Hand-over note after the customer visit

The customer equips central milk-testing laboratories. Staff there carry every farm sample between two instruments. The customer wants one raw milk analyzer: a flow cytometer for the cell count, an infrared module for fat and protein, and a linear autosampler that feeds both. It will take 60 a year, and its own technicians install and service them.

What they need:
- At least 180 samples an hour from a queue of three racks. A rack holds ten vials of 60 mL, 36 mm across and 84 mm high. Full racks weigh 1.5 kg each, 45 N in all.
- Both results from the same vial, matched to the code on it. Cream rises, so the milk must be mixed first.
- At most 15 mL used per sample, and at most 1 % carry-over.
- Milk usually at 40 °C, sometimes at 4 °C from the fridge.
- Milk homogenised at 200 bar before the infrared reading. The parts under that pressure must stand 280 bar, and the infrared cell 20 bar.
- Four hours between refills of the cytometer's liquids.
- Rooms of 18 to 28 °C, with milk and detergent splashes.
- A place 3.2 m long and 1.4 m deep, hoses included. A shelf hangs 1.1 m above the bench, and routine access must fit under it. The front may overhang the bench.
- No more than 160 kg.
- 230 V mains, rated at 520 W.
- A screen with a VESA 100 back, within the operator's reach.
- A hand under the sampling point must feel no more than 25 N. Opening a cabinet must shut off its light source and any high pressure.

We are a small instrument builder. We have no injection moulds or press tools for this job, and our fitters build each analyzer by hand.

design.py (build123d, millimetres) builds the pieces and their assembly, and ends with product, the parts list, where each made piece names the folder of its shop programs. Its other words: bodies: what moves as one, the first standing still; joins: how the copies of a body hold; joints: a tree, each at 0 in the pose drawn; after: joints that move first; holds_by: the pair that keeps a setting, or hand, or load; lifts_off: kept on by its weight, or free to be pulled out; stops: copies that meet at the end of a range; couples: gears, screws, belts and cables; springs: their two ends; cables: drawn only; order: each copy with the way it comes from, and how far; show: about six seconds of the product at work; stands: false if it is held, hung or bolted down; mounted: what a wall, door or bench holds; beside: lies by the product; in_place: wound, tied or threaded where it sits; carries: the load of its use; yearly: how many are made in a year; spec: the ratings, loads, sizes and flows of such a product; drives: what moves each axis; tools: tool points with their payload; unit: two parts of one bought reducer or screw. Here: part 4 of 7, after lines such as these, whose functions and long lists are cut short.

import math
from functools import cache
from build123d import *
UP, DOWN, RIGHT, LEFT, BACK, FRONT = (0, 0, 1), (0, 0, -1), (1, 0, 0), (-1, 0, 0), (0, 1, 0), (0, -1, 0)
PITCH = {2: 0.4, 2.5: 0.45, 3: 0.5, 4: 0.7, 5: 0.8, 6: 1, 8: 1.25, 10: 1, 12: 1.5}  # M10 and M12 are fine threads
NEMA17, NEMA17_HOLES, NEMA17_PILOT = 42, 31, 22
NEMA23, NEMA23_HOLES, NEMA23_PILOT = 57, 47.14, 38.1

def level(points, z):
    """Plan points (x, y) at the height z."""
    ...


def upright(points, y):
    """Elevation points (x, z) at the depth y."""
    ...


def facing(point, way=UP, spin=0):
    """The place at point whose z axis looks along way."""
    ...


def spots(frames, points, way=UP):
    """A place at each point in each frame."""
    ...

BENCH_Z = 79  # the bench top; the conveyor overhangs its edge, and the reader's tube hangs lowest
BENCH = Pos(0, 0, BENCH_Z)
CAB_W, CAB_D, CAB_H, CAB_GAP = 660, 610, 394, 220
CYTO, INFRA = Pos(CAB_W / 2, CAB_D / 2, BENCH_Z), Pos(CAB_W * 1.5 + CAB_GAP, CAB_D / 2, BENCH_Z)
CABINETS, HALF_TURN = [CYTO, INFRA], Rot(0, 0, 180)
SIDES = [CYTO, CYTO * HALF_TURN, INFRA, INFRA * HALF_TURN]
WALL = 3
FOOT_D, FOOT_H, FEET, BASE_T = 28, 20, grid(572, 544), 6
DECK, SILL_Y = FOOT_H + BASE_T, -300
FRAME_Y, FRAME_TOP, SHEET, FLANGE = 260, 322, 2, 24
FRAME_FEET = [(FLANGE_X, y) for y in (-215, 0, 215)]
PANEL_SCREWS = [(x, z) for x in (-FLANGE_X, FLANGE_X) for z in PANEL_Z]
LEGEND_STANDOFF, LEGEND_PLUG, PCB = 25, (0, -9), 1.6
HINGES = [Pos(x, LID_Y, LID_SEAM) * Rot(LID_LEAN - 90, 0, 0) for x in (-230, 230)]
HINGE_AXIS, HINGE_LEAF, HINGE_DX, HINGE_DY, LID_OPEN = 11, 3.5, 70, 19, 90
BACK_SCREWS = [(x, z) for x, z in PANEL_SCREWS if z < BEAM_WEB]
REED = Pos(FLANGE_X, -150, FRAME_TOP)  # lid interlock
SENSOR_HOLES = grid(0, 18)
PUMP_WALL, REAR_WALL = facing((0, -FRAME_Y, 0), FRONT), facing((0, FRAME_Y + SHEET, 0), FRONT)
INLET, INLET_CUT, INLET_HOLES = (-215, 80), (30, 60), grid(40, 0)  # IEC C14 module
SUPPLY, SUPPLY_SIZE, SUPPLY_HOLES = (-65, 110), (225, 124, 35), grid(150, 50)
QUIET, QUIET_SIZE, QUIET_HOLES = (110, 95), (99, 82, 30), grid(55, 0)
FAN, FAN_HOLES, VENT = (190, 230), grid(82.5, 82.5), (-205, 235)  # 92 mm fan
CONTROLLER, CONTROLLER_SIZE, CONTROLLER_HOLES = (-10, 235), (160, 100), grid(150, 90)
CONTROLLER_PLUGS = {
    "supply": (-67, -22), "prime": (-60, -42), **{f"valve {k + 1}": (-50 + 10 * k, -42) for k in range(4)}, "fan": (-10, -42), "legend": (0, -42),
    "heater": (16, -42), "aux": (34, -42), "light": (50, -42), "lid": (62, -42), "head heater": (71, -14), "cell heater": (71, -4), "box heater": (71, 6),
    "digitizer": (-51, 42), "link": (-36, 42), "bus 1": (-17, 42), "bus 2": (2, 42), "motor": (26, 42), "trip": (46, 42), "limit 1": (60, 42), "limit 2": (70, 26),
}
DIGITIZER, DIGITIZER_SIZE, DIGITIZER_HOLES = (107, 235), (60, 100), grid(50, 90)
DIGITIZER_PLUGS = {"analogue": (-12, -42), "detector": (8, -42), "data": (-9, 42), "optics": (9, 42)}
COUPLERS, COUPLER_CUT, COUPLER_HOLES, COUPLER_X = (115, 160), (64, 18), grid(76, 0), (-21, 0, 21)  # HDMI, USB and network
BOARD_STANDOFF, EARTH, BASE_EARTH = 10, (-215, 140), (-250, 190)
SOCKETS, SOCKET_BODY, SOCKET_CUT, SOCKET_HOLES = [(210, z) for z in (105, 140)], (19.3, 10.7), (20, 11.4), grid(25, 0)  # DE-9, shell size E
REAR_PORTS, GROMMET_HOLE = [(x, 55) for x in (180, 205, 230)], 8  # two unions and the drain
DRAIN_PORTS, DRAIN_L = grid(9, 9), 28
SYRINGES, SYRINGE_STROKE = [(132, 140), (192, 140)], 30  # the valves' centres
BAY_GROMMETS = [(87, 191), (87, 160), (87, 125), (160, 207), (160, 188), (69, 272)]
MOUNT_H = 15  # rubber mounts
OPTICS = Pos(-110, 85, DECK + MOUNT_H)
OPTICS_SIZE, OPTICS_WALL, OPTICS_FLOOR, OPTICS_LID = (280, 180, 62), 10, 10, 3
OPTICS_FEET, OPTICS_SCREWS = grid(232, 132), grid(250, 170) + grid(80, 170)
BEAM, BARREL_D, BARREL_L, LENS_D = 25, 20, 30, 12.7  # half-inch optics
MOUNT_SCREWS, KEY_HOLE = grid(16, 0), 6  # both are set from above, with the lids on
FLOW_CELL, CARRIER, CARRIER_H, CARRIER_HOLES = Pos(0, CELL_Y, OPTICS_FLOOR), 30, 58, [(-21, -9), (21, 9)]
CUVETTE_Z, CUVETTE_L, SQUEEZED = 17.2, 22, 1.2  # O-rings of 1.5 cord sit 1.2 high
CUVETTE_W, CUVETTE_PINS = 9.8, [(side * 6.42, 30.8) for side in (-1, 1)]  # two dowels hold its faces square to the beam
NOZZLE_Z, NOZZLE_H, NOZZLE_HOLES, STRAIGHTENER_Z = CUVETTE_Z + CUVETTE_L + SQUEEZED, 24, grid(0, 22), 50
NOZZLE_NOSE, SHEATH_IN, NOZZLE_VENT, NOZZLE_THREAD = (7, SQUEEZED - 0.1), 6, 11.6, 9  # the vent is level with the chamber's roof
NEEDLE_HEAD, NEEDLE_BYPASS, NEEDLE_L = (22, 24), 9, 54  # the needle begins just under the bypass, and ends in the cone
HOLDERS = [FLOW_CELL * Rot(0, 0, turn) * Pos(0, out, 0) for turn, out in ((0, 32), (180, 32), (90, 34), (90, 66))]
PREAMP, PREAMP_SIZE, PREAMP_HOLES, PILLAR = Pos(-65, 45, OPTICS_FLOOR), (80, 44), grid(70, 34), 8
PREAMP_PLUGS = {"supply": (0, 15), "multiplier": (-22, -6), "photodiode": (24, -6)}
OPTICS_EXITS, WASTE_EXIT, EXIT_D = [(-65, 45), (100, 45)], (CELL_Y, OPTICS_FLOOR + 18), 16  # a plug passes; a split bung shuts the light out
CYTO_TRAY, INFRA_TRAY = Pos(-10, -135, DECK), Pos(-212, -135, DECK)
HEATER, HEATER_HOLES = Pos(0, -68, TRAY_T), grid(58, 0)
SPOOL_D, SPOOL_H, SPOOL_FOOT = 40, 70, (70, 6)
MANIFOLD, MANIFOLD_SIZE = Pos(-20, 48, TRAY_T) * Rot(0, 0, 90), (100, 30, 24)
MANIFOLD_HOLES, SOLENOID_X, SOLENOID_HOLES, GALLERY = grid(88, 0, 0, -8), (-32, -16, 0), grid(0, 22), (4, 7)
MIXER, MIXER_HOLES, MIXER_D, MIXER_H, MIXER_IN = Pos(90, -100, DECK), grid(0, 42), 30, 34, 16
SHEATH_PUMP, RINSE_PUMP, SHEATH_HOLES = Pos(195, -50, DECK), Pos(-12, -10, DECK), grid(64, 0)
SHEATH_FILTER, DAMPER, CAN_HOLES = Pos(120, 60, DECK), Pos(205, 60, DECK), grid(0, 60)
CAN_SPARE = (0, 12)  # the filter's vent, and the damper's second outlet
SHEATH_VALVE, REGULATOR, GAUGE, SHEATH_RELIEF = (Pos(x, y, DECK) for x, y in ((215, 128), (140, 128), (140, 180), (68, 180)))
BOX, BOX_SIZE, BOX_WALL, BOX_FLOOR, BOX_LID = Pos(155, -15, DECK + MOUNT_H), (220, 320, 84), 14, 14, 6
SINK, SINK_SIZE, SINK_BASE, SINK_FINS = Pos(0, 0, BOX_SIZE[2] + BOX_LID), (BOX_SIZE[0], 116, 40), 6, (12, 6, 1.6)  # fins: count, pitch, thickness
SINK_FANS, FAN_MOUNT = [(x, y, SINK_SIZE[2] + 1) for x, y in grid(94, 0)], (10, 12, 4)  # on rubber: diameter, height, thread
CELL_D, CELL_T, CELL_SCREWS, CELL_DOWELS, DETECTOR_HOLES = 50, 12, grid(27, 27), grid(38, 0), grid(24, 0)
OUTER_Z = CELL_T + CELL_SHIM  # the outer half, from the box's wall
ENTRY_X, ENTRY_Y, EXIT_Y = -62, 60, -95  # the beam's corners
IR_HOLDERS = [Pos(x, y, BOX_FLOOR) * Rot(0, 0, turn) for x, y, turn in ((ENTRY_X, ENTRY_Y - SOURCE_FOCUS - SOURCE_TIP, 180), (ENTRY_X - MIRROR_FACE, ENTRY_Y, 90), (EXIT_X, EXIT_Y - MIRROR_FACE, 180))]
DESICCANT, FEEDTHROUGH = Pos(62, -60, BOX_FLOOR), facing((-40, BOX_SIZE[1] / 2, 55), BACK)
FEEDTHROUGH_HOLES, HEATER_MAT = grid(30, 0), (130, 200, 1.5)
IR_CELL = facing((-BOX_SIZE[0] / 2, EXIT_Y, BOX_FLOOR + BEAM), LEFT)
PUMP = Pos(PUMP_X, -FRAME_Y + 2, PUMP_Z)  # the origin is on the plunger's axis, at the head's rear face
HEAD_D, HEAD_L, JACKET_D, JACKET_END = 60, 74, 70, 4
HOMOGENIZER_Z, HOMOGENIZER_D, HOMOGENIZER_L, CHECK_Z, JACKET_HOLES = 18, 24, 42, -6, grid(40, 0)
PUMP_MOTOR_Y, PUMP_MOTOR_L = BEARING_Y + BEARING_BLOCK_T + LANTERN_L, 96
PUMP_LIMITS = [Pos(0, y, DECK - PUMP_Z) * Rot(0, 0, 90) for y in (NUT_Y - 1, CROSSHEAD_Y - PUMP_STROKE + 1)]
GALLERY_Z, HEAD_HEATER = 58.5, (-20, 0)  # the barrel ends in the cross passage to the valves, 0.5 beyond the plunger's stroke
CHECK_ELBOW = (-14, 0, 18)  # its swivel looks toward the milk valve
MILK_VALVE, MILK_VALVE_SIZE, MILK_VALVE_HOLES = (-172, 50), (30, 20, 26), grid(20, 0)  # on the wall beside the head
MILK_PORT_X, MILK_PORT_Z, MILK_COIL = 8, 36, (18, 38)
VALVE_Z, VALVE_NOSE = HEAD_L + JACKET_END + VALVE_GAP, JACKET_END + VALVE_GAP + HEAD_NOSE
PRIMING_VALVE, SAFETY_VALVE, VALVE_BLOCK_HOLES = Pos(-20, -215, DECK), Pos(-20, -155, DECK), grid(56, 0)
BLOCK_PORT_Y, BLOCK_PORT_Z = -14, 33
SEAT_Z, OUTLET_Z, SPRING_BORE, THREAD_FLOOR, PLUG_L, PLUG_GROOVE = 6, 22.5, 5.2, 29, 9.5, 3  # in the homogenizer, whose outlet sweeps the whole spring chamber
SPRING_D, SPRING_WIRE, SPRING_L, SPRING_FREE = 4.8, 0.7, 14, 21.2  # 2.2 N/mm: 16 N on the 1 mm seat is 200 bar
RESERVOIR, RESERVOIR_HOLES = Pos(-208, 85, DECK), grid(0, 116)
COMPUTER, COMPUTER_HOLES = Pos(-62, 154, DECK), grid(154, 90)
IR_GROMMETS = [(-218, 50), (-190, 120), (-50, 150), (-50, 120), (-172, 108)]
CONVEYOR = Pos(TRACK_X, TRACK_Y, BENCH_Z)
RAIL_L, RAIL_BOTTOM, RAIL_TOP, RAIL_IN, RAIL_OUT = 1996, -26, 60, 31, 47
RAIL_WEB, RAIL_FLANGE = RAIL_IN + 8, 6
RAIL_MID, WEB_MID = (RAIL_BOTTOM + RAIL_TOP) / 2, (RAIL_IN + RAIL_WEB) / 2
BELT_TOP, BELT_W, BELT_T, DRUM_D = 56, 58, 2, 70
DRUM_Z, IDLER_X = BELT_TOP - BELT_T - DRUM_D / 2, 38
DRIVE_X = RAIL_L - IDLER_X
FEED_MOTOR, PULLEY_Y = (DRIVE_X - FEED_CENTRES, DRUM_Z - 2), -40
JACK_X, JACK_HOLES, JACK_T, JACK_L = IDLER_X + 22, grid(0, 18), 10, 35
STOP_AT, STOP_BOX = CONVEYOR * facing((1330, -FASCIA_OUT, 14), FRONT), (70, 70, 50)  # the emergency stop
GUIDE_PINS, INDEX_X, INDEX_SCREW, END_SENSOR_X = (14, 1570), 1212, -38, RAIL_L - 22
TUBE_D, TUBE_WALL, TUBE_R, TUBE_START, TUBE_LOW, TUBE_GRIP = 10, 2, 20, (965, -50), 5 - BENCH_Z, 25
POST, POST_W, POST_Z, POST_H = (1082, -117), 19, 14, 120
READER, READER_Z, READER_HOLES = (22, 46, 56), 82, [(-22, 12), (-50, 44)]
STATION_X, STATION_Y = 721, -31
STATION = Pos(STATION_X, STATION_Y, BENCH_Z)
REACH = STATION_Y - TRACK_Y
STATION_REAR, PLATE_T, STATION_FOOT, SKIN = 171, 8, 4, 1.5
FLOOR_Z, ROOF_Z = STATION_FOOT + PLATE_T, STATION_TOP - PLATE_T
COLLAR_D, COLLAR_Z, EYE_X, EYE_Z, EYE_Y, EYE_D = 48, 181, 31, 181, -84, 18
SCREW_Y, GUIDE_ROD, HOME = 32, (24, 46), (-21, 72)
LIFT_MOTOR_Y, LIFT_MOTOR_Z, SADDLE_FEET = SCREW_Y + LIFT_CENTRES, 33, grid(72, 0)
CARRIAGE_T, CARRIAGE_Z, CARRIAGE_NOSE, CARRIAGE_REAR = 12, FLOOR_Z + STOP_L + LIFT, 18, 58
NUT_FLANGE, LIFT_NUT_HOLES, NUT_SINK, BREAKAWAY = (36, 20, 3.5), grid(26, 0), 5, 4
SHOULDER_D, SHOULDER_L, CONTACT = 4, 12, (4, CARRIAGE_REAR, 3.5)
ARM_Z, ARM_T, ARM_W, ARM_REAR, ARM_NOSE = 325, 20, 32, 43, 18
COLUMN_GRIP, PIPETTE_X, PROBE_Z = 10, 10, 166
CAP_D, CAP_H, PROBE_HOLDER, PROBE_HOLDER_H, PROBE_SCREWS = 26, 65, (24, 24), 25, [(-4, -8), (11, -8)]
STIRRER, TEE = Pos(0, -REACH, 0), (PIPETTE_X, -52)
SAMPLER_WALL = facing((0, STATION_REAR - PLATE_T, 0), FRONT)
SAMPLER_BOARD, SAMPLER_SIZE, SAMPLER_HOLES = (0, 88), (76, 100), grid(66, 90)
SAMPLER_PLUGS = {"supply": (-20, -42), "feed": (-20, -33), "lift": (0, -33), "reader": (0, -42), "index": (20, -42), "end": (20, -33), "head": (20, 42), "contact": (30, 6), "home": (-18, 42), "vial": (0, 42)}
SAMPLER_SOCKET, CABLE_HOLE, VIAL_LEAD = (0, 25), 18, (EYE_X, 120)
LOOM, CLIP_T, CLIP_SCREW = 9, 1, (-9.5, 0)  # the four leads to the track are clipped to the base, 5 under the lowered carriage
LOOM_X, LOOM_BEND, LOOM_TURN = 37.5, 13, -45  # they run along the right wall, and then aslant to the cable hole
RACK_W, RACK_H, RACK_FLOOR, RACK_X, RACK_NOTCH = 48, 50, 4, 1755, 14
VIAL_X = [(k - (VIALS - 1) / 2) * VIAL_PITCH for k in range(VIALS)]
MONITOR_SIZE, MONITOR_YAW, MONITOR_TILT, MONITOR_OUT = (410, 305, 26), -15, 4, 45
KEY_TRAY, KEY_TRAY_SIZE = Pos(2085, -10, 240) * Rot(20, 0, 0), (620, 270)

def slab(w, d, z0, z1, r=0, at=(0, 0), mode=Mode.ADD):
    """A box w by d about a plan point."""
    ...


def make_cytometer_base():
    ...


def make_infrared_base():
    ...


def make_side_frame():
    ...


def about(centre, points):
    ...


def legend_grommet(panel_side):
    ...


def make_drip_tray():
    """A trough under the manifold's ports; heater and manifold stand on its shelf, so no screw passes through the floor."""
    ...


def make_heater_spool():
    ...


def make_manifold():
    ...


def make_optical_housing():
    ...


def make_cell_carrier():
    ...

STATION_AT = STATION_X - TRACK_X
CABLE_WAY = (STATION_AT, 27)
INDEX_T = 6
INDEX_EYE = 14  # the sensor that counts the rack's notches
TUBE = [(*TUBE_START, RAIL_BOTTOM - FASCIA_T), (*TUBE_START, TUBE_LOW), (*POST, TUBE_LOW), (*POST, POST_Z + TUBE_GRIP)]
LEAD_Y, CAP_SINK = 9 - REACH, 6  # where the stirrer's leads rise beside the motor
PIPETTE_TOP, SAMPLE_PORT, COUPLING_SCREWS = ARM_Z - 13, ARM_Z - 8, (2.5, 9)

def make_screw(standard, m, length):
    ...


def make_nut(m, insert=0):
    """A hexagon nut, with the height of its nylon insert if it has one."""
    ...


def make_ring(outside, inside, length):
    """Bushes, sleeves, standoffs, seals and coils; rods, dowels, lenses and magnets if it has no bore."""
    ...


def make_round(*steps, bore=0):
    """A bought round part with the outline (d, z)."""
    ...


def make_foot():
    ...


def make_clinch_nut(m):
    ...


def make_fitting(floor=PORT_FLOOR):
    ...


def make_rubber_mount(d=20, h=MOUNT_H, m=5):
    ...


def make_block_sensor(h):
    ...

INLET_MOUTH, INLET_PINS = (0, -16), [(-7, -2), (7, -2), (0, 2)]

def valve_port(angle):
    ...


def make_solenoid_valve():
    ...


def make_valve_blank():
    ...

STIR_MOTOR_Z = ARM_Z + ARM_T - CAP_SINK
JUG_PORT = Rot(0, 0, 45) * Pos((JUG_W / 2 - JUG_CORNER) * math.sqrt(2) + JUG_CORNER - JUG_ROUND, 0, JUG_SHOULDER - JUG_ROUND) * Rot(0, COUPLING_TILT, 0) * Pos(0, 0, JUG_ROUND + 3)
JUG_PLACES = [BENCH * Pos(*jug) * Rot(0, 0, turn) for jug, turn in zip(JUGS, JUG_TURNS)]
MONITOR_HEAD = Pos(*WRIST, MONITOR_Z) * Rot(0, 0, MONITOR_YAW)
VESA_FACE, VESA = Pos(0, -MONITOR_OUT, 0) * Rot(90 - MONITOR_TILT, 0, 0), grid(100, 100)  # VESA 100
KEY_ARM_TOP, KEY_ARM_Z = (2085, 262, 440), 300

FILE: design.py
def make_stop_box():
    w, d, h = STOP_BOX
    with BuildPart() as box:
        slab(w, d, 0, h, 6)
    return box.part


def make_stop_button():
    return make_round((16, 0), (16, 8), (40, 8), (40, 20), (34, 24))


# ---- Where the sub-assemblies lie in the product ----
TRAYS = [CYTO * CYTO_TRAY, INFRA * INFRA_TRAY]
SPOOLS, MANIFOLDS = [tray * HEATER for tray in TRAYS], [tray * MANIFOLD for tray in TRAYS]
VALVE_SEATS = spots(MANIFOLDS, [(x, 0, MANIFOLD_SIZE[2]) for x in SOLENOID_X])
MANIFOLD_PORTS = spots(MANIFOLDS, [(x, -MANIFOLD_SIZE[1] / 2, GALLERY[1]) for x in SOLENOID_X], FRONT)
BLANKED = 3  # the infrared manifold's first station: milk has a valve of its own at the pump
USED = [k for k in range(len(VALVE_SEATS)) if k != BLANKED]
CYTO_WALL, INFRA_WALL, REARS = CYTO * PUMP_WALL, INFRA * PUMP_WALL, [cabinet * REAR_WALL for cabinet in CABINETS]
UNIONS, DRAINS = spots(REARS, level(REAR_PORTS[:2], 0)), spots(REARS, level(REAR_PORTS[2:], 0))  # dye, sheath, detergent, zero liquid
PANEL_SOCKETS, STATION_SOCKET = spots(REARS, level(SOCKETS, 0)), STATION * SAMPLER_WALL * Pos(*SAMPLER_SOCKET, -PLATE_T)
LINKED = PANEL_SOCKETS[:1] + PANEL_SOCKETS[2:]  # the cytometer's upper socket is left free for service
SYRINGE_PUMPS = spots([CYTO_WALL], level(SYRINGES, SHEET))
CYTO_OPTICS = CYTO * OPTICS
CYTO_CELL, CYTO_HOLDERS = CYTO_OPTICS * FLOW_CELL, [CYTO_OPTICS * holder for holder in HOLDERS]
BARRELS, NEEDLE = spots(CYTO_HOLDERS, [(0, 0, BEAM)], BACK), CYTO_CELL * Pos(0, 0, CARRIER_H + NOZZLE_H)
SHEATH_PORT, VENT_PORT = (CYTO_CELL * facing((side * CARRIER / 2, 0, CARRIER_H + z), way) for side, z, way in ((1, SHEATH_IN, RIGHT), (-1, NOZZLE_VENT, LEFT)))
NEEDLE_PORT, BYPASS_PORT = NEEDLE * Pos(0, 0, NEEDLE_HEAD[1]), NEEDLE * facing((NEEDLE_HEAD[0] / 2, 0, NEEDLE_BYPASS), RIGHT)
MOUNT_TIP = BEAM + math.sqrt((BARREL_D / 2 - 0.02) ** 2 - (MOUNT_SCREWS[1][0] - 0.39 * 3) ** 2)  # the edge of an M3 screw's tip, on the barrel
MIXER_OUT, MIXER_INS = CYTO * MIXER * Pos(0, 0, MIXER_H), [CYTO * MIXER * facing((side * MIXER_D / 2, 0, MIXER_IN), way) for side, way in ((1, RIGHT), (-1, LEFT))]
IR_BOX, IR_PUMP = INFRA * BOX, INFRA * PUMP
CELL, BOX_HOLDERS = IR_BOX * IR_CELL, [IR_BOX * holder for holder in IR_HOLDERS]
OUTER_CELL, BOX_FANS = CELL * Pos(0, 0, OUTER_Z), spots([IR_BOX * SINK], SINK_FANS)
CELL_IN, CELL_OUT = (OUTER_CELL * facing((0, side * CELL_D / 2, CELL_T / 2), way) for side, way in ((-1, FRONT), (1, BACK)))
MILK_GATE = INFRA_WALL * Pos(*MILK_VALVE, SHEET)
PUMP_HEAD = IR_PUMP * facing((0, 0, 0), FRONT)
HOMOGENIZER, CHECK_VALVE = spots([PUMP_HEAD], [(0, y, VALVE_Z) for y in (HOMOGENIZER_Z, CHECK_Z)])
BLEED, RELIEF = PUMP_HEAD * facing((0, HEAD_D / 2, GALLERY_Z), BACK), PUMP_HEAD * facing((HEAD_D / 2, 0, GALLERY_Z), RIGHT)
BALL_Z = SEAT_Z + math.sqrt(2.5 ** 2 - 0.5 ** 2)  # the ball lies on the edge of the 1 mm inlet
SPRING_Z = BALL_Z + math.sqrt(2.5 ** 2 - (SPRING_D / 2 - SPRING_WIRE) ** 2)
SPRING_PLUG = HOMOGENIZER * Pos(0, 0, SPRING_Z + SPRING_L)
LIFT_SCREW, PROBES, SAMPLER = STATION * Pos(0, SCREW_Y), STATION * STIRRER, STATION * SAMPLER_WALL
LIFT_NUT = LIFT_SCREW * Pos(0, 0, CARRIAGE_Z + NUT_SINK)
EYE = STATION * facing((EYE_X, EYE_Y, EYE_Z), FRONT)
IDLER, DRIVE, FEED = spots([CONVEYOR], upright([(IDLER_X, DRUM_Z), (DRIVE_X, DRUM_Z), FEED_MOTOR], 0), FRONT)
DRIVE *= Rot(0, 0, -90)  # its set screws look out of the open end of the track
JACKS = [CONVEYOR * facing((JACK_X, side * RAIL_WEB, DRUM_Z), way) for side, way in ((1, BACK), (-1, FRONT))]
INDEX, TRACK_END = CONVEYOR * Pos(INDEX_X, WEB_MID, RAIL_TOP), CONVEYOR * facing((END_SENSOR_X, WEB_MID, RAIL_TOP), UP, 90)
READER_POST, RACK = CONVEYOR * Pos(*POST, POST_Z), CONVEYOR * Pos(RACK_X, 0, BELT_TOP)
CODE_READER = READER_POST * Pos(POST_W / 2 + SHEET, -POST_W / 2 - 2, READER_Z - POST_Z)
MONITOR = BENCH * MONITOR_HEAD * VESA_FACE


def along_pump(y):
    return IR_PUMP * facing((0, y, 0), BACK)


def at(frame, *point):
    """A point of a frame, in the product."""
    return [round(v, 3) for v in (frame * Pos(*point) if point else frame).position]


def toward(frame, way):
    """A direction of a frame, in the product."""
    return [round(v, 5) for v in (frame * Pos(*way)).position - frame.position]


def each(name, first, last):
    return [f"{name}-{k}" for k in range(first, last + 1)]


def put(way, travel, *copies):
    return {"put": list(copies), "from": way, "travel": travel}


def joined(kind, copies, hosts):
    """Joins each copy to its host; copies share the hosts evenly, in order."""
    return [[copy, hosts[k * len(hosts) // len(copies)], kind] for k, copy in enumerate(copies)]


def thread(outside, d, pitch, start, way, length):
    return {"male": outside, "d": d, "pitch": pitch, "from": tuple(start), "to": tuple(Vector(start) + Vector(way) * length)}


def male(m, length):
    return [thread(True, m, PITCH[m], (0, 0, 0), DOWN, length)]


def female(m, depth, way, points):
    return [thread(False, m, PITCH[m], point, way, depth) for point in points]


def made(folder, material, finish, **more):
    return {"folder": folder, "material": material, "finish": finish, **more}


def bought(name, grams=None, finish=None, **more):
    return {key: value for key, value in {"bought": name, "grams": grams, "finish": finish, **more}.items() if value}


RACK_RATIO = math.radians(DRUM_D / 2 + BELT_T / 2)  # mm of belt for each degree of the drum


def feed_to(vial):
    """The drum's angle that brings a vial under the probes."""
    return {"feed": (STATION_AT + PIPETTE_X / 2 - RACK_X - VIAL_X[vial]) / RACK_RATIO}


BLACK, GREY, RED, EARTHED, CLEAR_TUBE, STEEL_TUBE = "black rubber", "grey plastic", "#b3231f plastic", "#7a9a1e plastic", "#e6e8e6 plastic", "stainless steel"
CORE, FINE, THIN, LEAD, HEAVY = 1.2, 1.6, 2, 3, 4  # diameters; the last three are sheathed, with several cores
FITTING_L, STUB, WIDE = 11, 16, 3.2  # sheath, zero liquid and detergent run in the wide tube
MILK = 2.5  # the milk tubes have the suction bore, but the cytometer's branch 1; fine tubes have 0.5 from the syringes to the needle, steel ones 0.7, other fine ones 1 and wide ones 1.6
LIDS = ("cytometer lid", "infrared lid")


def spot(frame, *point):
    return (frame * Pos(*point)).position if point else frame.position


def run(points, r, frame=Pos(), body="frame"):
    """The points and directions of a cable along a line with rounded corners."""
    p = [spot(frame, *point) for point in points]
    p = [a for a, b in zip(p, p[1:]) if (b - a).length > 0.1] + p[-1:]
    legs = [b - a for a, b in zip(p, p[1:])]
    room = [leg.length * (1 if k in (0, len(legs) - 1) else 0.5) for k, leg in enumerate(legs)]
    back = [0, *(min(r * math.tan(math.radians(u.get_angle(v)) / 2), a, b) for u, v, a, b in zip(legs, legs[1:], room, room[1:])), 0]
    way = []
    for k, leg in enumerate(legs):
        along = leg.normalized()
        for point in (p[k] + along * back[k], p[k + 1] - along * back[k + 1]):
            if not way or (point - Vector(way[-1][1])).length > 1:
                way.append([body, [round(v, 2) for v in point], [round(v, 4) for v in along]])
    return way


def cable(d, finish, points, frame=Pos(), r=None):
    return {"d": d, "finish": finish, "through": run(points, r or 3.3 * d, frame)}


def spliced(d, finish, *runs):
    """A cable that hangs free between its runs."""
    return {"d": d, "finish": finish, "through": [point for part in runs for point in part]}


def cores(lead):
    """The red and the black core of a two-wire lead, side by side."""
    def beside(shift):
        return [[body, [round(v + shift, 2) for v in point], way] for body, point, way in lead["through"]]
    return [{"d": CORE, "finish": finish, "through": beside(side * 0.36 * CORE)} for side, finish in ((1, RED), (-1, BLACK))]


def mouth(frame, length=FITTING_L):
    """A tube's first two points, out of a fitting."""
    return [spot(frame, 0, 0, length), spot(frame, 0, 0, length + STUB)]


def over(start, end, z, d=FINE, finish=CLEAR_TUBE):
    """A tube from its start to its end, each given from the fitting outward, which crosses at the height z."""
    def rise(points):
        last = points[-1]
        return points[:-1] * ((last - points[-2]).normalized().Z > 0.99) or list(points), Vector(last.X, last.Y, BENCH_Z + z)
    (a, top_a), (b, top_b) = rise(start), rise(end)
    return cable(d, finish, [*a, top_a, top_b, *b[::-1]])


def through(wall, x, z, side=0):
    """A tube's way through a grommet, from the wall's front to its back."""
    return [spot(wall, x + side, z, 14), spot(wall, x + side, z, -STUB)]


def board_plug(k, plug, out):
    board, plugs = (CONTROLLER, CONTROLLER_PLUGS) if plug in CONTROLLER_PLUGS else (DIGITIZER, DIGITIZER_PLUGS)
    return spot(REARS[k], *about(board, [plugs[plug]])[0], BOARD_STANDOFF + PCB + out)


def wired(k, plug, *points, d=LEAD, finish=GREY, above=True):
    """A lead from a plug of a cabinet's controller or digitizer: forward, across, and down to its last points."""
    start, out = (board_plug(k, plug, z) for z in (0, 36))
    return cable(d, finish, [start, out, *[Vector(points[0].X, points[0].Y, start.Z)] * above, *points])


def risen(k, plug, *points):
    """A thin lead that climbs from its plug to the height of its last points, and crosses there."""
    out = board_plug(k, plug, 36)
    return wired(k, plug, Vector(out.X, out.Y, points[0].Z), *points, d=THIN, above=False)


def cabinet_leads(k):
    rear, cabinet, wall, side = REARS[k], CABINETS[k], (CYTO_WALL, INFRA_WALL)[k], 2 * k - 1
    (x, z), main, quiet = INLET, SUPPLY[0] - SUPPLY_SIZE[0] / 2 + 7, QUIET[0] - QUIET_SIZE[0] / 2 + 7  # the supplies' terminal strips
    legend = legend_grommet(side)
    bond = [(HINGE_DX / 2, -HINGE_DY, -WALL - out) for out in (25, 3.5)]  # a ring terminal on a hinge screw earths the lid
    return [
        cable(7, BLACK, [(x, z + INLET_MOUTH[1], -52), (x, z + INLET_MOUTH[1], -80), (x, 4, -130), (x, 4, -170)], rear),
        cable(HEAVY, BLACK, [(x, z, 40), (x, z, 58), (main, z, 58), (main, z, 14)], rear),
        cable(HEAVY, BLACK, [(main, z + 20, 14), (main, z + 20, 54), (quiet, z + 20, 54), (quiet, z + 20, 14)], rear),
        cable(THIN, EARTHED, [(x, z + 15, 40), (x, z + 15, 52), (*EARTH, 52), (*EARTH, 10)], rear),
        cable(THIN, EARTHED, [spot(rear, EARTH[0] - 3, EARTH[1], 6), spot(rear, BASE_EARTH[0], EARTH[1], 6), spot(cabinet, *BASE_EARTH, EARTH[1]), spot(cabinet, *BASE_EARTH, DECK + 2)]),
        spliced(THIN, EARTHED, run([(EARTH[0], EARTH[1] + 3, 6), (EARTH[0], FRAME_TOP - 40, 6), (EARTH[0], FRAME_TOP - 20, 30)], 10, rear), run(bond, 7, cabinet * HINGES[0], LIDS[k])),
        wired(k, "supply", spot(rear, main, z + 70, 48), spot(rear, main, z + 70, 14), d=6, finish=RED, above=False),  # two cores of 2.5 mm2
        wired(k, "digitizer", board_plug(k, "data", 56), board_plug(k, "data", 0), above=False),
        wired(k, "analogue", spot(rear, quiet, z + 45, 60), spot(rear, quiet, z + 45, 14), finish=RED, above=False),
        *cores(wired(k, "fan", spot(rear, FAN[0] - 41, FAN[1] - 30, 48), spot(rear, FAN[0] - 41, FAN[1] - 30, 27), d=THIN, above=False)),
        wired(k, "link", spot(rear, *SOCKETS[0], 75), spot(rear, *SOCKETS[0], 10), above=False),
        *cores(risen(k, "lid", spot(cabinet * REED, -30, 0, 3), spot(cabinet * REED, -4, 0, 3))),
        risen(k, "legend", spot(wall, *legend, -30), spot(wall, *legend, LEGEND_STANDOFF)),
        *cores(wired(k, "heater", spot(SPOOLS[k], 0, 0, SPOOL_H + 4))),
        *[core for n in range(3) if 3 * k + n in USED for core in cores(wired(k, f"valve {n + 1}", spot(VALVE_SEATS[3 * k + n], 0, 0, 40), d=THIN))],
    ]


def cytometer_leads():
    (preamp_x, exit_z), (laser_x, _) = OPTICS_EXITS
    pad = lambda name, z: spot(PREAMP, *PREAMP_PLUGS[name], z - OPTICS_FLOOR)
    top, axis, behind = OPTICS_FLOOR + PILLAR + PCB, OPTICS_FLOOR + BEAM, OPTICS_SIZE[1] / 2 + 22
    return [
        *[wired(0, f"bus {n + 1}", spot(pump, 0, 16.7, -92), d=HEAVY) for n, pump in enumerate(SYRINGE_PUMPS)],
        *cores(wired(0, "aux", spot(CYTO * SHEATH_PUMP, 0, 55, 44))),
        *cores(wired(0, "valve 4", spot(CYTO * SHEATH_VALVE, 0, 6, 48), d=THIN)),
        wired(0, "limit 1", spot(CYTO * GAUGE, 0, 6, 48), d=THIN),
        *cores(wired(0, "light", spot(CYTO_OPTICS, laser_x, behind, exit_z), spot(CYTO_OPTICS, laser_x, 56, exit_z))),
        wired(0, "detector", spot(CYTO_OPTICS, preamp_x, behind, exit_z), *(spot(CYTO_OPTICS, *pad("supply", z)) for z in (exit_z, top)), finish=BLACK),
        cable(LEAD, BLACK, [(-104, -7, 42), pad("multiplier", 42), pad("multiplier", top)], CYTO_OPTICS),
        cable(THIN, BLACK, [(0, -64, axis), (0, -74, axis), (0, -74, 56), (-48, -48, 56), pad("photodiode", 56), pad("photodiode", top)], CYTO_OPTICS),
        cable(FINE, "#e0c020 plastic", [(24, 48, axis), (16, 48, axis), (16, 70, axis), (0, 70, axis), (0, 45, axis)], CYTO_OPTICS, 7),  # the laser's fibre
        cable(LEAD, GREY, [(*SOCKETS[0], 10), (*SOCKETS[0], 30), (*SOCKETS[1], 30), (*SOCKETS[1], 10)], REARS[0]),  # the bus, to a service socket
    ]

def infrared_leads():
    gland, (x, y, z), tail = IR_BOX * FEEDTHROUGH, FEEDTHROUGH.position, IR_HOLDERS[0].position.Y - 16
    return [
        wired(1, "bus 1", spot(REARS[1], *SOCKETS[1], 60), spot(REARS[1], *SOCKETS[1], 10), d=HEAVY, above=False),
        wired(1, "bus 2", spot(INFRA * COMPUTER, 0, 30, 58), d=HEAVY),
        wired(1, "motor", spot(IR_PUMP, 0, PUMP_MOTOR_Y + PUMP_MOTOR_L - 15, NEMA23 / 2), d=HEAVY),
        *[wired(1, f"limit {n + 1}", spot(IR_PUMP * limit, 0, -52, 10), spot(IR_PUMP * limit, 0, -5.5, 10), d=THIN) for n, limit in enumerate(PUMP_LIMITS)],
        *cores(wired(1, "head heater", *(spot(IR_PUMP, HEAD_HEATER[0], y, HEAD_HEATER[1]) for y in (26, 0)), d=THIN)),
        *cores(wired(1, "cell heater", spot(CELL, CELL_D / 2 + 3, 0, CELL_T / 2), d=THIN)),
        *cores(wired(1, "box heater", *(spot(IR_BOX, x, 40, -2) for x in (-BOX_SIZE[0] / 2 - 10, -HEATER_MAT[0] / 2)), d=THIN)),
        *cores(wired(1, "prime", spot(INFRA * PRIMING_VALVE, 0, 6, 62), d=THIN)),
        *cores(wired(1, "valve 1", *through(INFRA_WALL, *IR_GROMMETS[4])[::-1], spot(MILK_GATE, 0, MILK_COIL[1], 12), d=THIN)),
        *cores(wired(1, "fan", *(spot(BOX_FANS[0], -30, 46 + out, 20) for out in (24, 0)), d=THIN, above=False)),
        *cores(cable(THIN, RED, [spot(fan, side * 30, 46 + out, 20) for fan, side, out in ((BOX_FANS[0], 1, 0), (BOX_FANS[0], 1, 12), (BOX_FANS[1], -1, 12), (BOX_FANS[1], -1, 0))])),
        *cores(wired(1, "valve 4", spot(INFRA * RINSE_PUMP, 0, 55, 44))),
        wired(1, "trip", *through(INFRA_WALL, *IR_GROMMETS[3], -1.3)[::-1], *(spot(PUMP_HEAD, HEAD_D / 2 + 20, y, GALLERY_Z) for y in (30, 6)), d=THIN),
        *cores(wired(1, "aux", spot(INFRA * RESERVOIR, 0, 25, 110))),
        wired(1, "detector", spot(OUTER_CELL, 0, 0, CELL_T + 48), spot(OUTER_CELL, 0, 0, CELL_T + 34), finish=BLACK),
        wired(1, "optics", spot(gland, -3, 0, 32), spot(gland, -3, 0, 14), d=HEAVY),
        *cores(wired(1, "light", spot(gland, 3, 0, 32), spot(gland, 3, 0, 14))),
        cable(HEAVY, GREY, [(x + 3, y - 16, z), (x + 3, y - 30, z), (60, y - 30, 70), (60, 60, 76), (60, 60, BOX_FLOOR + BEAM + 18)], IR_BOX),
        *cores(cable(LEAD, RED, [(x - 3, y - 16, z), (x - 3, y - 40, z), (x - 3, 60, 72), (ENTRY_X, tail - 22, 72), *((ENTRY_X, tail - out, BOX_FLOOR + BEAM) for out in (22, 0))], IR_BOX)),
        *[cable(HEAVY, BLACK, [spot(REARS[1], COUPLERS[0] + dx, COUPLERS[1], out) for out in (28, 84 + dx / 2)] + [spot(INFRA * COMPUTER, out, 24 - dx / 2, 30) for out in (125 + dx, 70)]) for dx in COUPLER_X],
    ]


def manifold_port(k, n):
    return mouth(MANIFOLD_PORTS[3 * k + n])


def manifold_end(k):
    return mouth(MANIFOLDS[k] * facing((-MANIFOLD_SIZE[0] / 2, *GALLERY), LEFT))


def block_port(frame, x):
    return mouth(frame * Pos(x, BLOCK_PORT_Y), BLOCK_PORT_Z)


def coil_end(k, x):
    return mouth(SPOOLS[k] * Pos(x, 0), SPOOL_FOOT[1] + 54)


def can_port(frame, x, h, y=0):
    return mouth(frame * Pos(x, y), h + 8)


def union_way(k, n):
    """From a bulkhead union to the room inside."""
    return [spot(UNIONS[2 * k + n], 0, 0, out) for out in (14, 45 + 8 * n)]


def drain_way(k, n):
    """From one of a drain collector's fittings to the room inside; the lower ones rise further in."""
    x, y = DRAIN_PORTS[n]
    return [spot(DRAINS[k], x, y, out) for out in (DRAIN_L, DRAIN_L + 22 - y)]


def cytometer_tubes():
    def valve(k, angle, grommet, side=0):
        tip, out = mouth(SYRINGE_PUMPS[k] * valve_port(angle))
        x, z = BAY_GROMMETS[grommet]
        return [tip, tip + (out - tip) * 0.5, spot(CYTO_WALL, x + side, z, 34), spot(CYTO_WALL, x + side, z, -STUB - 4 * side)]
    pump, sieve, damper = CYTO * SHEATH_PUMP, CYTO * SHEATH_FILTER, CYTO * DAMPER
    gate, regulator, gauge, relief = (CYTO * unit for unit in (SHEATH_VALVE, REGULATOR, GAUGE, SHEATH_RELIEF))
    drain = mouth(CYTO_CELL * facing((CARRIER / 2, 0, CUVETTE_Z - SQUEEZED - 5), RIGHT)) + [spot(CYTO_OPTICS, x, *WASTE_EXIT) for x in (80, 170)]
    spare_x, spare_y = CAN_SPARE
    return [
        over(valve(0, 120, 0), mouth(MIXER_INS[1]), 198), over(valve(1, 120, 4, 1.2), mouth(MIXER_INS[0]), 200),
        over(mouth(MIXER_OUT, 34), coil_end(0, 22), 125), over(coil_end(0, -22), mouth(NEEDLE_PORT), 196),
        over(mouth(BYPASS_PORT), manifold_port(0, 0), 166, WIDE), over(mouth(VENT_PORT), manifold_port(0, 1), 188, WIDE),
        over(can_port(sieve, spare_x, 110, spare_y), manifold_port(0, 2), 180, WIDE), over(manifold_end(0), drain_way(0, 2), 214, WIDE),
        cable(FINE, CLEAR_TUBE, [*valve(0, 20, 4, -1.2), spot(CYTO_WALL, BAY_GROMMETS[4][0] - 1.2, 160, -12)]),  # open to the air
        over(valve(0, 60, 3, -1.2), [spot(CYTO_WALL, BAY_GROMMETS[5][0], BAY_GROMMETS[5][1] - 30, 14), *through(CYTO_WALL, *BAY_GROMMETS[5])], 290),  # sipper for standards
        over(union_way(0, 0), valve(1, 60, 3, 1.2), 228), over(valve(0, 200, 2, 1.2), drain_way(0, 0), 205),
        over(union_way(0, 1), can_port(pump, 12, 50), 194, WIDE), over(can_port(pump, -12, 50), can_port(sieve, -11, 110), 168, WIDE),
        over(can_port(sieve, 11, 110), can_port(damper, -11, 70), 160, WIDE), over(can_port(damper, spare_x, 70, spare_y), valve(0, 160, 1), 186),
        over(can_port(damper, 11, 70), block_port(gate, 14), 124, WIDE), over(block_port(gate, -14), block_port(regulator, 14), 84, WIDE),
        over(block_port(regulator, -14), block_port(gauge, 14), 104, WIDE), over(block_port(gauge, -14), block_port(relief, 14), 84, WIDE),
        over(block_port(relief, -14), mouth(SHEATH_PORT), 136),  # the restrictor: 0.27 m of 0.5 bore
        over(drain, drain_way(0, 1), 175, WIDE), over(block_port(relief, 0), drain_way(0, 3), 200, WIDE),
    ]


def infrared_tubes():
    def bay(points, n, side=0, out=34):
        x, z = IR_GROMMETS[n]
        return [*points, spot(INFRA_WALL, x + side, z, out), spot(INFRA_WALL, x + side, z, -STUB)]
    tank, pump, primer, guard = (INFRA * unit for unit in (RESERVOIR, RINSE_PUMP, PRIMING_VALVE, SAFETY_VALVE))
    (w, _, h), (x, y, z) = MILK_VALVE_SIZE, CHECK_ELBOW
    return [
        cable(MILK, CLEAR_TUBE, [*(spot(MILK_GATE, MILK_PORT_X, 0, out) for out in (MILK_PORT_Z, 76)), spot(CHECK_VALVE, x - 28, y, z), spot(CHECK_VALVE, x, y, z)]),
        over(union_way(1, 1), can_port(pump, 12, 50), 184, WIDE), over(can_port(pump, -12, 50), can_port(tank, -25, 110), 190, WIDE),
        over(can_port(tank, 25, 110), manifold_port(1, 1), 202, WIDE), over(union_way(1, 0), manifold_port(1, 2), 196, WIDE),
        over(manifold_end(1), bay([spot(MILK_GATE, -w / 2 - 10, 0, h - 6)], 0, out=SHEET + h - 6), 168, WIDE),
        over(bay(mouth(HOMOGENIZER * facing((-HOMOGENIZER_D / 2, 0, OUTLET_Z), LEFT)), 1, out=60), coil_end(1, 22), 140, finish=STEEL_TUBE),
        over(coil_end(1, -22), block_port(guard, -14), 126, finish=STEEL_TUBE), over(block_port(guard, 14), mouth(CELL_IN, 34), 110, finish=STEEL_TUBE),
        over(bay(mouth(BLEED), 2, -1.3), block_port(primer, -14), 166, finish=STEEL_TUBE),
        over(mouth(CELL_OUT, 34), drain_way(1, 0), 216), over(bay(mouth(RELIEF, 34), 3, 1.3), drain_way(1, 1), 220),
        over(block_port(primer, 14), drain_way(1, 2), 225, WIDE), over(block_port(guard, 0), drain_way(1, 3), 230),
    ]


def sampler_leads():
    def from_board(name, *points, y=136):
        x, z = about(SAMPLER_BOARD, [SAMPLER_PLUGS[name]])[0]
        return [(x, STATION_REAR - PLATE_T - PILLAR - PCB, z), (x, y, z), *points]

    def to_track(name, x, z, *points):
        """Over the motor's saddle, down to the base and through both clips, then up and out of the front, a little off the hole's middle."""
        low, slant = FLOOR_Z + LOOM / 2 + z, math.radians(-LOOM_TURN)
        bend = LOOM_BEND - x * math.tan(slant / 2)
        rise = (x + 4, bend - (LOOM_X - 4) / math.tan(slant), low)
        return from_board(name, (LOOM_X + x, 126, 22 + z), (LOOM_X + x, 76, 22 + z), (LOOM_X + x, 56, low), (LOOM_X + x, bend, low), rise, (x, -41, CABLE_WAY[1] + z), *points)
    track = lambda x, y, z: (x - STATION_AT, y - REACH, z)
    hole, (tube_x, tube_y), (post_x, post_y) = CABLE_WAY[1], TUBE_START, POST
    plug_y, plug_z = post_y - POST_W / 2 - 2 - READER[1] - 38, READER_Z + 22
    reader = [track(STATION_AT - 2.2, 0, hole + 2.2), track(tube_x + 42, 0, hole), track(tube_x + 42, tube_y + 2, hole), track(tube_x, tube_y, hole), *(track(*p) for p in TUBE[1:3]), track(*POST, 160)]
    bow = [["frame", at(CONVEYOR, post_x + dx, y, z), way] for dx, y, z, way in ((7, post_y - 32, 190, FRONT), (20, plug_y - 22, plug_z + 26, DOWN), (22.5, plug_y, plug_z, BACK))]
    lead_x, lead_y = VIAL_LEAD
    stirrer = [(-32, 12, CARRIAGE_Z - 8), (-32, 0, CARRIAGE_Z - 8), (-1, 0, CARRIAGE_Z - 8), (-1, 0, ARM_Z + 13), (-1, LEAD_Y, ARM_Z + 9), (-1, LEAD_Y, ARM_Z + 58), (0, -REACH - 4, ARM_Z + 58), (0, -REACH - 4, STIR_MOTOR_Z + 32)]
    thermistor = [(-35, 12, CARRIAGE_Z - 11), (-35, 0, CARRIAGE_Z - 11), (3, 0, CARRIAGE_Z - 11), (2, 0, ARM_Z + 11.5), (1.5, TEE[1] - 8, ARM_Z + 11.5), (0, TEE[1] - 8, ARM_Z - 5), (TEE[0] - 5, TEE[1] - 8, ARM_Z - 5)]
    contact = [(x, CARRIAGE_REAR + y, CARRIAGE_Z + CONTACT[2]) for x, y in ((29, 21), (29, 15), (CONTACT[0], 15), (CONTACT[0], 8))]
    service = lambda x: run(from_board("head", (x, 128, 132 + x), (x, 112, 116 + x)), 6, STATION)  # from here the head's leads hang in a loop
    return [
        cable(LEAD, GREY, from_board("supply", (0, 128, SAMPLER_SOCKET[1]), (0, STATION_REAR - 10, SAMPLER_SOCKET[1]), y=128), STATION, 10),
        cable(HEAVY, GREY, from_board("lift")[:1] + [(0, LIFT_MOTOR_Y + NEMA17 / 2, SAMPLER_BOARD[1] + SAMPLER_PLUGS["lift"][1])], STATION),
        cable(THIN, GREY, from_board("home", (HOME[0], HOME[1] + 20, ROOF_Z - 7), (HOME[0], HOME[1] + 5, ROOF_Z - 7)), STATION),
        cable(LEAD, BLACK, from_board("vial", (lead_x, lead_y, 120), (lead_x, lead_y, 200), (lead_x, 40, 205), (lead_x, 10, EYE_Z), (lead_x, EYE_Y + 56, EYE_Z)), STATION),
        cable(HEAVY, GREY, to_track("feed", 2.2, 2.2, track(STATION_AT + 2.2, 5, hole + 2.2), track(FEED_MOTOR[0] - NEMA17 / 2, 5, hole)), STATION),
        spliced(HEAVY, GREY, run(to_track("reader", -2.2, 2.2, *reader), TUBE_R, STATION), bow),
        cable(THIN, BLACK, to_track("index", -2, -2.5, (-2, -60, hole - 2.5), track(INDEX_X + INDEX_EYE, 62, BELT_TOP + 7), track(INDEX_X + INDEX_EYE, WEB_MID + 14, RAIL_TOP + INDEX_T / 2)), STATION),
        cable(THIN, BLACK, to_track("end", 2, -2.5, (2, -64, hole - 2.5), track(STATION_AT + 45, 52, hole - 2.5), track(STATION_AT + 80, 43, 8), track(END_SENSOR_X - 30, 43, 8), track(END_SENSOR_X, 56, 20), track(END_SENSOR_X, 56, RAIL_TOP + 3), track(END_SENSOR_X, WEB_MID + 4, RAIL_TOP + 3)), STATION),
        *cores(spliced(THIN, RED, service(-32), run(stirrer, 4, STATION, "head"))),
        spliced(FINE, GREY, service(-35), run(thermistor, 5, STATION, "head")),
        spliced(FINE, BLACK, run(from_board("contact", (29, 124, 104), (29, 112, 100), y=142), 6, STATION), run(contact, 5, STATION, "head")),
    ]


def sample_tubes():
    x, y = TEE
    z = ARM_Z - 5
    left = run([(x - 5, y - 6, z), (-12, y - 6, z), (-12, -25, z + 2), (-36, -24, z - 9)], 8, STATION, "head")  # back under the arm, then down
    right = run([(x + 5, y - 6, z), (x + 14, y - 6, z), (x + 40, y + 6, z - 15)], 8, STATION, "head")
    tip, out = mouth(SYRINGE_PUMPS[0] * valve_port(340))
    return [
        {"d": MILK, "finish": CLEAR_TUBE, "through": run([(x, PROBE_HOLDER[1] / 2 + FITTING_L - REACH, SAMPLE_PORT), (x, y - 17, z)], 0, STATION, "head")},
        spliced(MILK, CLEAR_TUBE, left, run([spot(BENCH, 610, -48, 264), spot(BENCH, 540, -35, 212), spot(BENCH, 512, 0, 135), tip + (out - tip) * 0.7, tip], 30)),
        spliced(MILK, CLEAR_TUBE, right, run([spot(BENCH, 840, -76, 225), spot(BENCH, 895, -68, 175), spot(BENCH, 915, -66, 70), *(spot(MILK_GATE, -MILK_PORT_X, 0, out) for out in (88, MILK_PORT_Z))], 40)),
    ]


def bench_leads():
    def behind(k, x, z, y, out=3):
        """Along the bench behind the cabinets, and up to a place on a rear panel."""
        x += CABINETS[k].position.X
        return [(x, y, 4), (x, y, z), (x, CAB_D / 2 + FRAME_Y + SHEET + out, z)]

    def jug_tube(n, bow, lead, y):
        x, z = REAR_PORTS[n]
        outlet = JUG_PLACES[n] * JUG_PORT
        u, v, _ = spot(BENCH.inverse() * outlet)
        return spliced(5, CLEAR_TUBE, [["frame", at(outlet, 0, 0, 26), toward(outlet, UP)], ["frame", at(BENCH, u + bow / 2, v + lead, 335), (0.9, 0.436, 0)], ["frame", at(BENCH, u + bow, v + lead + 60, 275), (0, 0.6, -0.8)]],
                       run([(u + bow, y - 60, 40), (u + bow, y, 4), *behind(0, x, z, y)], 24, BENCH))

    def to_coupler(n, *points):
        return run([spot(BENCH, *p) for p in (*points, *behind(1, COUPLERS[0] + COUPLER_X[n], COUPLERS[1], 700 + 8 * n, 0))], 14)
    hanging = lambda x: run([(x, -MONITOR_SIZE[1] / 2 + 55, 4), (x, -MONITOR_SIZE[1] / 2, 2), (x, -175, -2)], 40, MONITOR, "monitor")
    (link_x, link_z), (_, sampler_z) = SOCKETS
    lead_x, lead_y, _ = KEY_ARM_TOP
    return [
        jug_tube(0, 110, 8, 660), jug_tube(1, 160, -10, 675),
        *[cable(5, CLEAR_TUBE, [spot(JUG_PORT, 0, 0, -8), spot(JUG_PORT, 0, 0, -50), (*tuple(spot(JUG_PORT, 0, 0, -50))[:2], 12)], jug) for jug in JUG_PLACES],  # dip tubes
        # The two drains and the hoses for detergent and zero liquid go on to cans under the bench, which are left out
        *[cable(d, CLEAR_TUBE, [(0, 0, -10), (0, 0, -158), (0, 4 - REAR_PORTS[0][1], -185), (0, 4 - REAR_PORTS[0][1], -215)], port) for ports, d in ((DRAINS, 7), (UNIONS[2:], 5)) for port in ports],
        cable(6, GREY, behind(0, link_x, link_z, 645, 42)[::-1] + behind(1, link_x, link_z, 645, 42), BENCH),
        cable(6, GREY, [(STATION_X, STATION_Y + STATION_REAR + 42, SAMPLER_SOCKET[1]), (STATION_X, 260, SAMPLER_SOCKET[1]), (STATION_X, 330, 4), (STATION_X, 660, 4), *behind(1, link_x, sampler_z, 660, 42)], BENCH),
        spliced(LEAD, BLACK, hanging(-35), to_coupler(0, (1890, 185, 450), (1925, 255, 360), (1900, 280, 4), (1700, 290, 4), (1620, 700, 4))),
        spliced(6, BLACK, hanging(125), run([(1975, 190, 450), (1947, 260, 364), (1935, 285, 4), (1935, 740, 4)], 40, BENCH)),
        {"d": THIN, "finish": BLACK, "through": to_coupler(1, spot(KEY_TRAY, -75, 115, 14), spot(KEY_TRAY, -75, 170, 14), (lead_x - 90, lead_y, 200), (lead_x - 140, 480, 4), (1700, 708, 4))},
        {"d": HEAVY, "finish": GREY, "through": to_coupler(2, (INFRA.position.X + COUPLERS[0] + COUPLER_X[2], 770, 4))},  # to the network
        cable(THIN, BLACK, [(230, 95, 14), (230, 125, 14), (120, 125, 14), (120, 115, 14)], BENCH * KEY_TRAY),
        cable(7, BLACK, [(0, -STOP_BOX[1] / 2, 20), (0, -60, 20), (0, -60, -90)], STOP_AT),  # goes on under the bench to its sockets, which are left out
    ]


# One sample takes 18 s: 200 an hour. The tee under the head divides the milk; whichever side is not drawing is shut.
# Cytometer: the sample valve's ports are 340 milk, 200 drain, 160 rinse (from the damper), 20 air, 60 standards and 120 mixer; the
#   reagent valve's are 60 dye and 120 mixer. While the pressure pump presses, the sample syringe draws twice to the drain, seven
#   times what its branch holds, and then 1 mL to keep. That and 1 mL of dye go together through static mixer and warmed coil, past
#   the needle and out by valve 1, the bypass. What stays in the coil stains for 8 s at 42 C. The reagent syringe, refilled, brings
#   it 0.25 mL on to the needle; valve 1 shuts, and it meters 4 microlitres a second for 2 s: a core 0.045 across, in a field
#   of 0.2. The rest of its dye rinses coil and bypass; rinse and air are for the end of a run, and leave by the bypass too.
# Sheath: pump, filter, damper, valve 4, regulator (0.5 bar), sensor, relief (1 bar), restrictor, nozzle: 0.25 mL/s, Re 640.
#   The sensor stops count and syringes outside 0.45 to 0.55 bar. The manifold leads only to the drain: with the pump running,
#   valve 3 vents the filter's inlet side after a change of jug, and valve 2 the nozzle's roof.
# Infrared: the pump draws milk through valve 1, which stands beside its head, or through that valve's rinse port from the manifold:
#   valve 2 zero liquid from rinse pump and tank, valve 3 detergent. Five strokes (7.5 mL in 13.5 s, drawing at 35 mm/s) go through
#   check valve, warmed head, homogenizer (200 bar), coil, safety valve (20 bar), filter, cell and back-pressure valve to the drain.
#   From pipette to cell that path holds 2.6 mL, so under 1 % of the last sample stays. With the priming valve open, the head pumps
#   its air straight to the drain: at each start, and after a short vial. Valves 1 and 2 together flush pipette and mesh backward,
#   and only over an empty vial.
# Each cabinet: 110/220 V through a switched, fused and filtered inlet, with an earth stud, to
#   24 V 18.8 A (main supply) to the controller's "supply" plug (XT60; 15 A with all on), and 5 V 0.5 A from it for the logic;
#   12 V 3 A (analogue supply) to the digitizer's "analogue" plug, and on to "detector" and "optics".
#   The stud earths the rear panel, and leads from it the base and the lid.
# Controller: "valve 1" to "valve 3", "valve 4" (sheath valve or rinse pump), "prime", "fan" (also the heat sink's two) and "legend"
#   on MOSFETs (1.4 A, 2 A fuse); "heater" and "aux" (sheath pump or tank) on MOSFETs (3.6 A, 5 A fuse); "light" (laser or infrared
#   source) on a MOSFET (0.8 A, 2 A fuse); "head heater", "cell heater" and "box heater", which hold their own temperature (3.6 A,
#   5 A fuse); "bus 1" (2.5 A, 4 A fuse); "bus 2" (1.3 A, 2 A fuse); "motor" (3 A peak, 4 A fuse).
#   An open "lid" switch shuts off the light, the pressure pump and "prime" in hardware; without current the priming valve opens
#   and vents the head.
#   "light" (Molex Micro-Fit, 2 ways), "prime" (JST VH, 2 ways), "lid" (JST PH, 2 ways) and "trip" (PH, 3 ways) fit no other
#   header of the board.
#   Over the bus, the computer lets only one of the two coils and the tank heat at a time.
#   Both cabinets have the same boards, so some plugs stay empty. Each heater's thermistor lead is left undrawn
# Digitizer: a comparator finds each cell's pulse and a 12 bit converter sizes it at 4 million samples a second; the interferogram
#   is read with 16 bits at each fringe (15.8 kHz). Counts and averaged scans go by "data" to the RS-485 bus and the computer.
#   A TVS array at that plug guards the bus driver.
# Cytometer: "bus 1" and "bus 2" (24 V, RS-485) to the syringe modules, whose own drivers run plunger and valve motors, 0.8 A each;
#   "limit 1" from the pressure sensor; "detector" to the preamplifier.
# Infrared module: "motor" (24 V, step, direction, enable, alarm) to the pump motor's own driver and encoder; "limit 1", "limit 2";
#   "trip" from the relief valve, which cuts that driver; "optics" to the interferometer and its voice-coil driver;
#   "bus 1" to the sampler, "bus 2" to the computer, whose video, USB and network leads plug in at the rear panel.
# Sampler board: "feed" and "lift" from two DRV8825 (1 A); "head" from a MOSFET and a 0.5 A fuse to the stirrer, and back from the milk
#   thermistor; "home", "vial", "index", "end" and "reader" inputs; "contact" stops the lift's way down in hardware.
#   "contact" (JST PH, 3 ways) and "reader" (PH, 4 ways) fit no other header of the board.
#   There are no brakes; the stop button on the fascia cuts the mains to both cabinets, whose cords plug into its sockets.
CABLES = [*cabinet_leads(0), *cabinet_leads(1), *cytometer_leads(), *infrared_leads(), *sampler_leads(), *cytometer_tubes(), *infrared_tubes(), *sample_tubes(), *bench_leads()]

if __name__ == "__main__":
    assembly = Compound(children=[
        # Bases and frames
        CYTO * make_cytometer_base(),  # Cytometer base-1
        INFRA * make_infrared_base(),  # Infrared base-1
        *[place * make_foot() for place in spots(CABINETS, level(FEET, 0))],  # Foot
        *[place * make_nut(8) for place in spots(CABINETS, level(FEET, FOOT_H), DOWN)],  # Thin nut M8
        *[place * make_screw("ISO7380", 4, 6) for place in spots(CABINETS, level([BASE_EARTH], DECK))],  # Button screw M4x6
        *[place * make_side_frame() for place in SIDES],  # Side frame
        *[place * make_clinch_nut(4) for place in spots(CABINETS, upright(PANEL_SCREWS, SHEET - FRAME_Y), BACK)],  # Clinch nut M4
        *[place * make_clinch_nut(4) for place in spots(CABINETS, upright(BACK_SCREWS, FRAME_Y - SHEET), FRONT)],  # Clinch nut M4
        *[place * make_clinch_nut(3) for place in spots([c * REED for c in CABINETS], level(SENSOR_HOLES, -SHEET), DOWN)],  # Clinch nut M3
        *[place * make_screw("ISO7380", 5, 8) for place in spots(SIDES, level(FRAME_FEET, DECK + SHEET))],  # Button screw M5x8
        *[place * make_block_sensor(6) for place in [c * REED for c in CABINETS]],  # Lid switch
        *[place * make_screw("ISO7380", 3, 8) for place in spots([c * REED for c in CABINETS], level(SENSOR_HOLES, 3))],  # Button screw M3x8
        # Wet parts of both modules
        *[place * make_drip_tray() for place in TRAYS],  # Drip tray
        *[place * make_heater_spool() for place in SPOOLS],  # Heater spool
        *[place * make_screw("ISO4762", 4, 20) for place in spots(SPOOLS, level(HEATER_HOLES, SPOOL_FOOT[1]))],  # Cap screw M4x20
        *[place * make_ring(48, SPOOL_D + 0.1, 54) for place in spots(SPOOLS, [(0, 0, SPOOL_FOOT[1])])],  # Heater coil
        *[place * make_ring(9.95, 0, 54) for place in spots(SPOOLS, [(0, 0, SPOOL_H - 50)])],  # Cartridge heater
        *[place * make_screw("ISO4026", 4, 12) for place in spots(SPOOLS, [(0, -4.97 - 12, SPOOL_H - 5)], FRONT)],  # Set screw M4x12
        *[place * make_manifold() for place in MANIFOLDS],  # Manifold
        *[place * make_screw("ISO4762", 4, 40) for place in spots(MANIFOLDS, level(MANIFOLD_HOLES, MANIFOLD_SIZE[2]))],  # Cap screw M4x40
        *[VALVE_SEATS[k] * make_solenoid_valve() for k in USED],  # Solenoid valve
        VALVE_SEATS[BLANKED] * make_valve_blank(),  # Valve blank-1
        *[place * make_screw("ISO4762", 2.5, 10) for place in spots(VALVE_SEATS, level(SOLENOID_HOLES, 4))],  # Cap screw M2.5x10
        *[MANIFOLD_PORTS[k] * make_fitting() for k in USED],  # Fitting
        *[place * make_fitting() for place in spots(MANIFOLDS, [(-MANIFOLD_SIZE[0] / 2, *GALLERY)], LEFT)],  # Fitting
        # Cytometer optics
        *[place * make_rubber_mount() for place in spots([CYTO * OPTICS], level(OPTICS_FEET, -MOUNT_H))],  # Rubber mount
        CYTO_OPTICS * make_optical_housing(),  # Optical housing-1
        *[place * make_screw("ISO4762", 5, 16) for place in spots([CYTO_OPTICS], level(OPTICS_FEET, OPTICS_FLOOR))],  # Cap screw M5x16
        CYTO_CELL * make_cell_carrier(),  # Cell carrier-1

        *[place * make_ring(3, 0, CARRIER) for place in spots([CYTO_CELL], [(CARRIER / 2, y, z) for y, z in CUVETTE_PINS], LEFT)],  # Dowel 3x30
        *[place * make_screw("ISO4762", 3, 12) for place in spots([CYTO_CELL], level(CARRIER_HOLES, 6))],  # Cap screw M3x12
        CYTO_CELL * facing((CARRIER / 2, 0, CUVETTE_Z - SQUEEZED - 5), RIGHT) * make_fitting(),  # Fitting-8
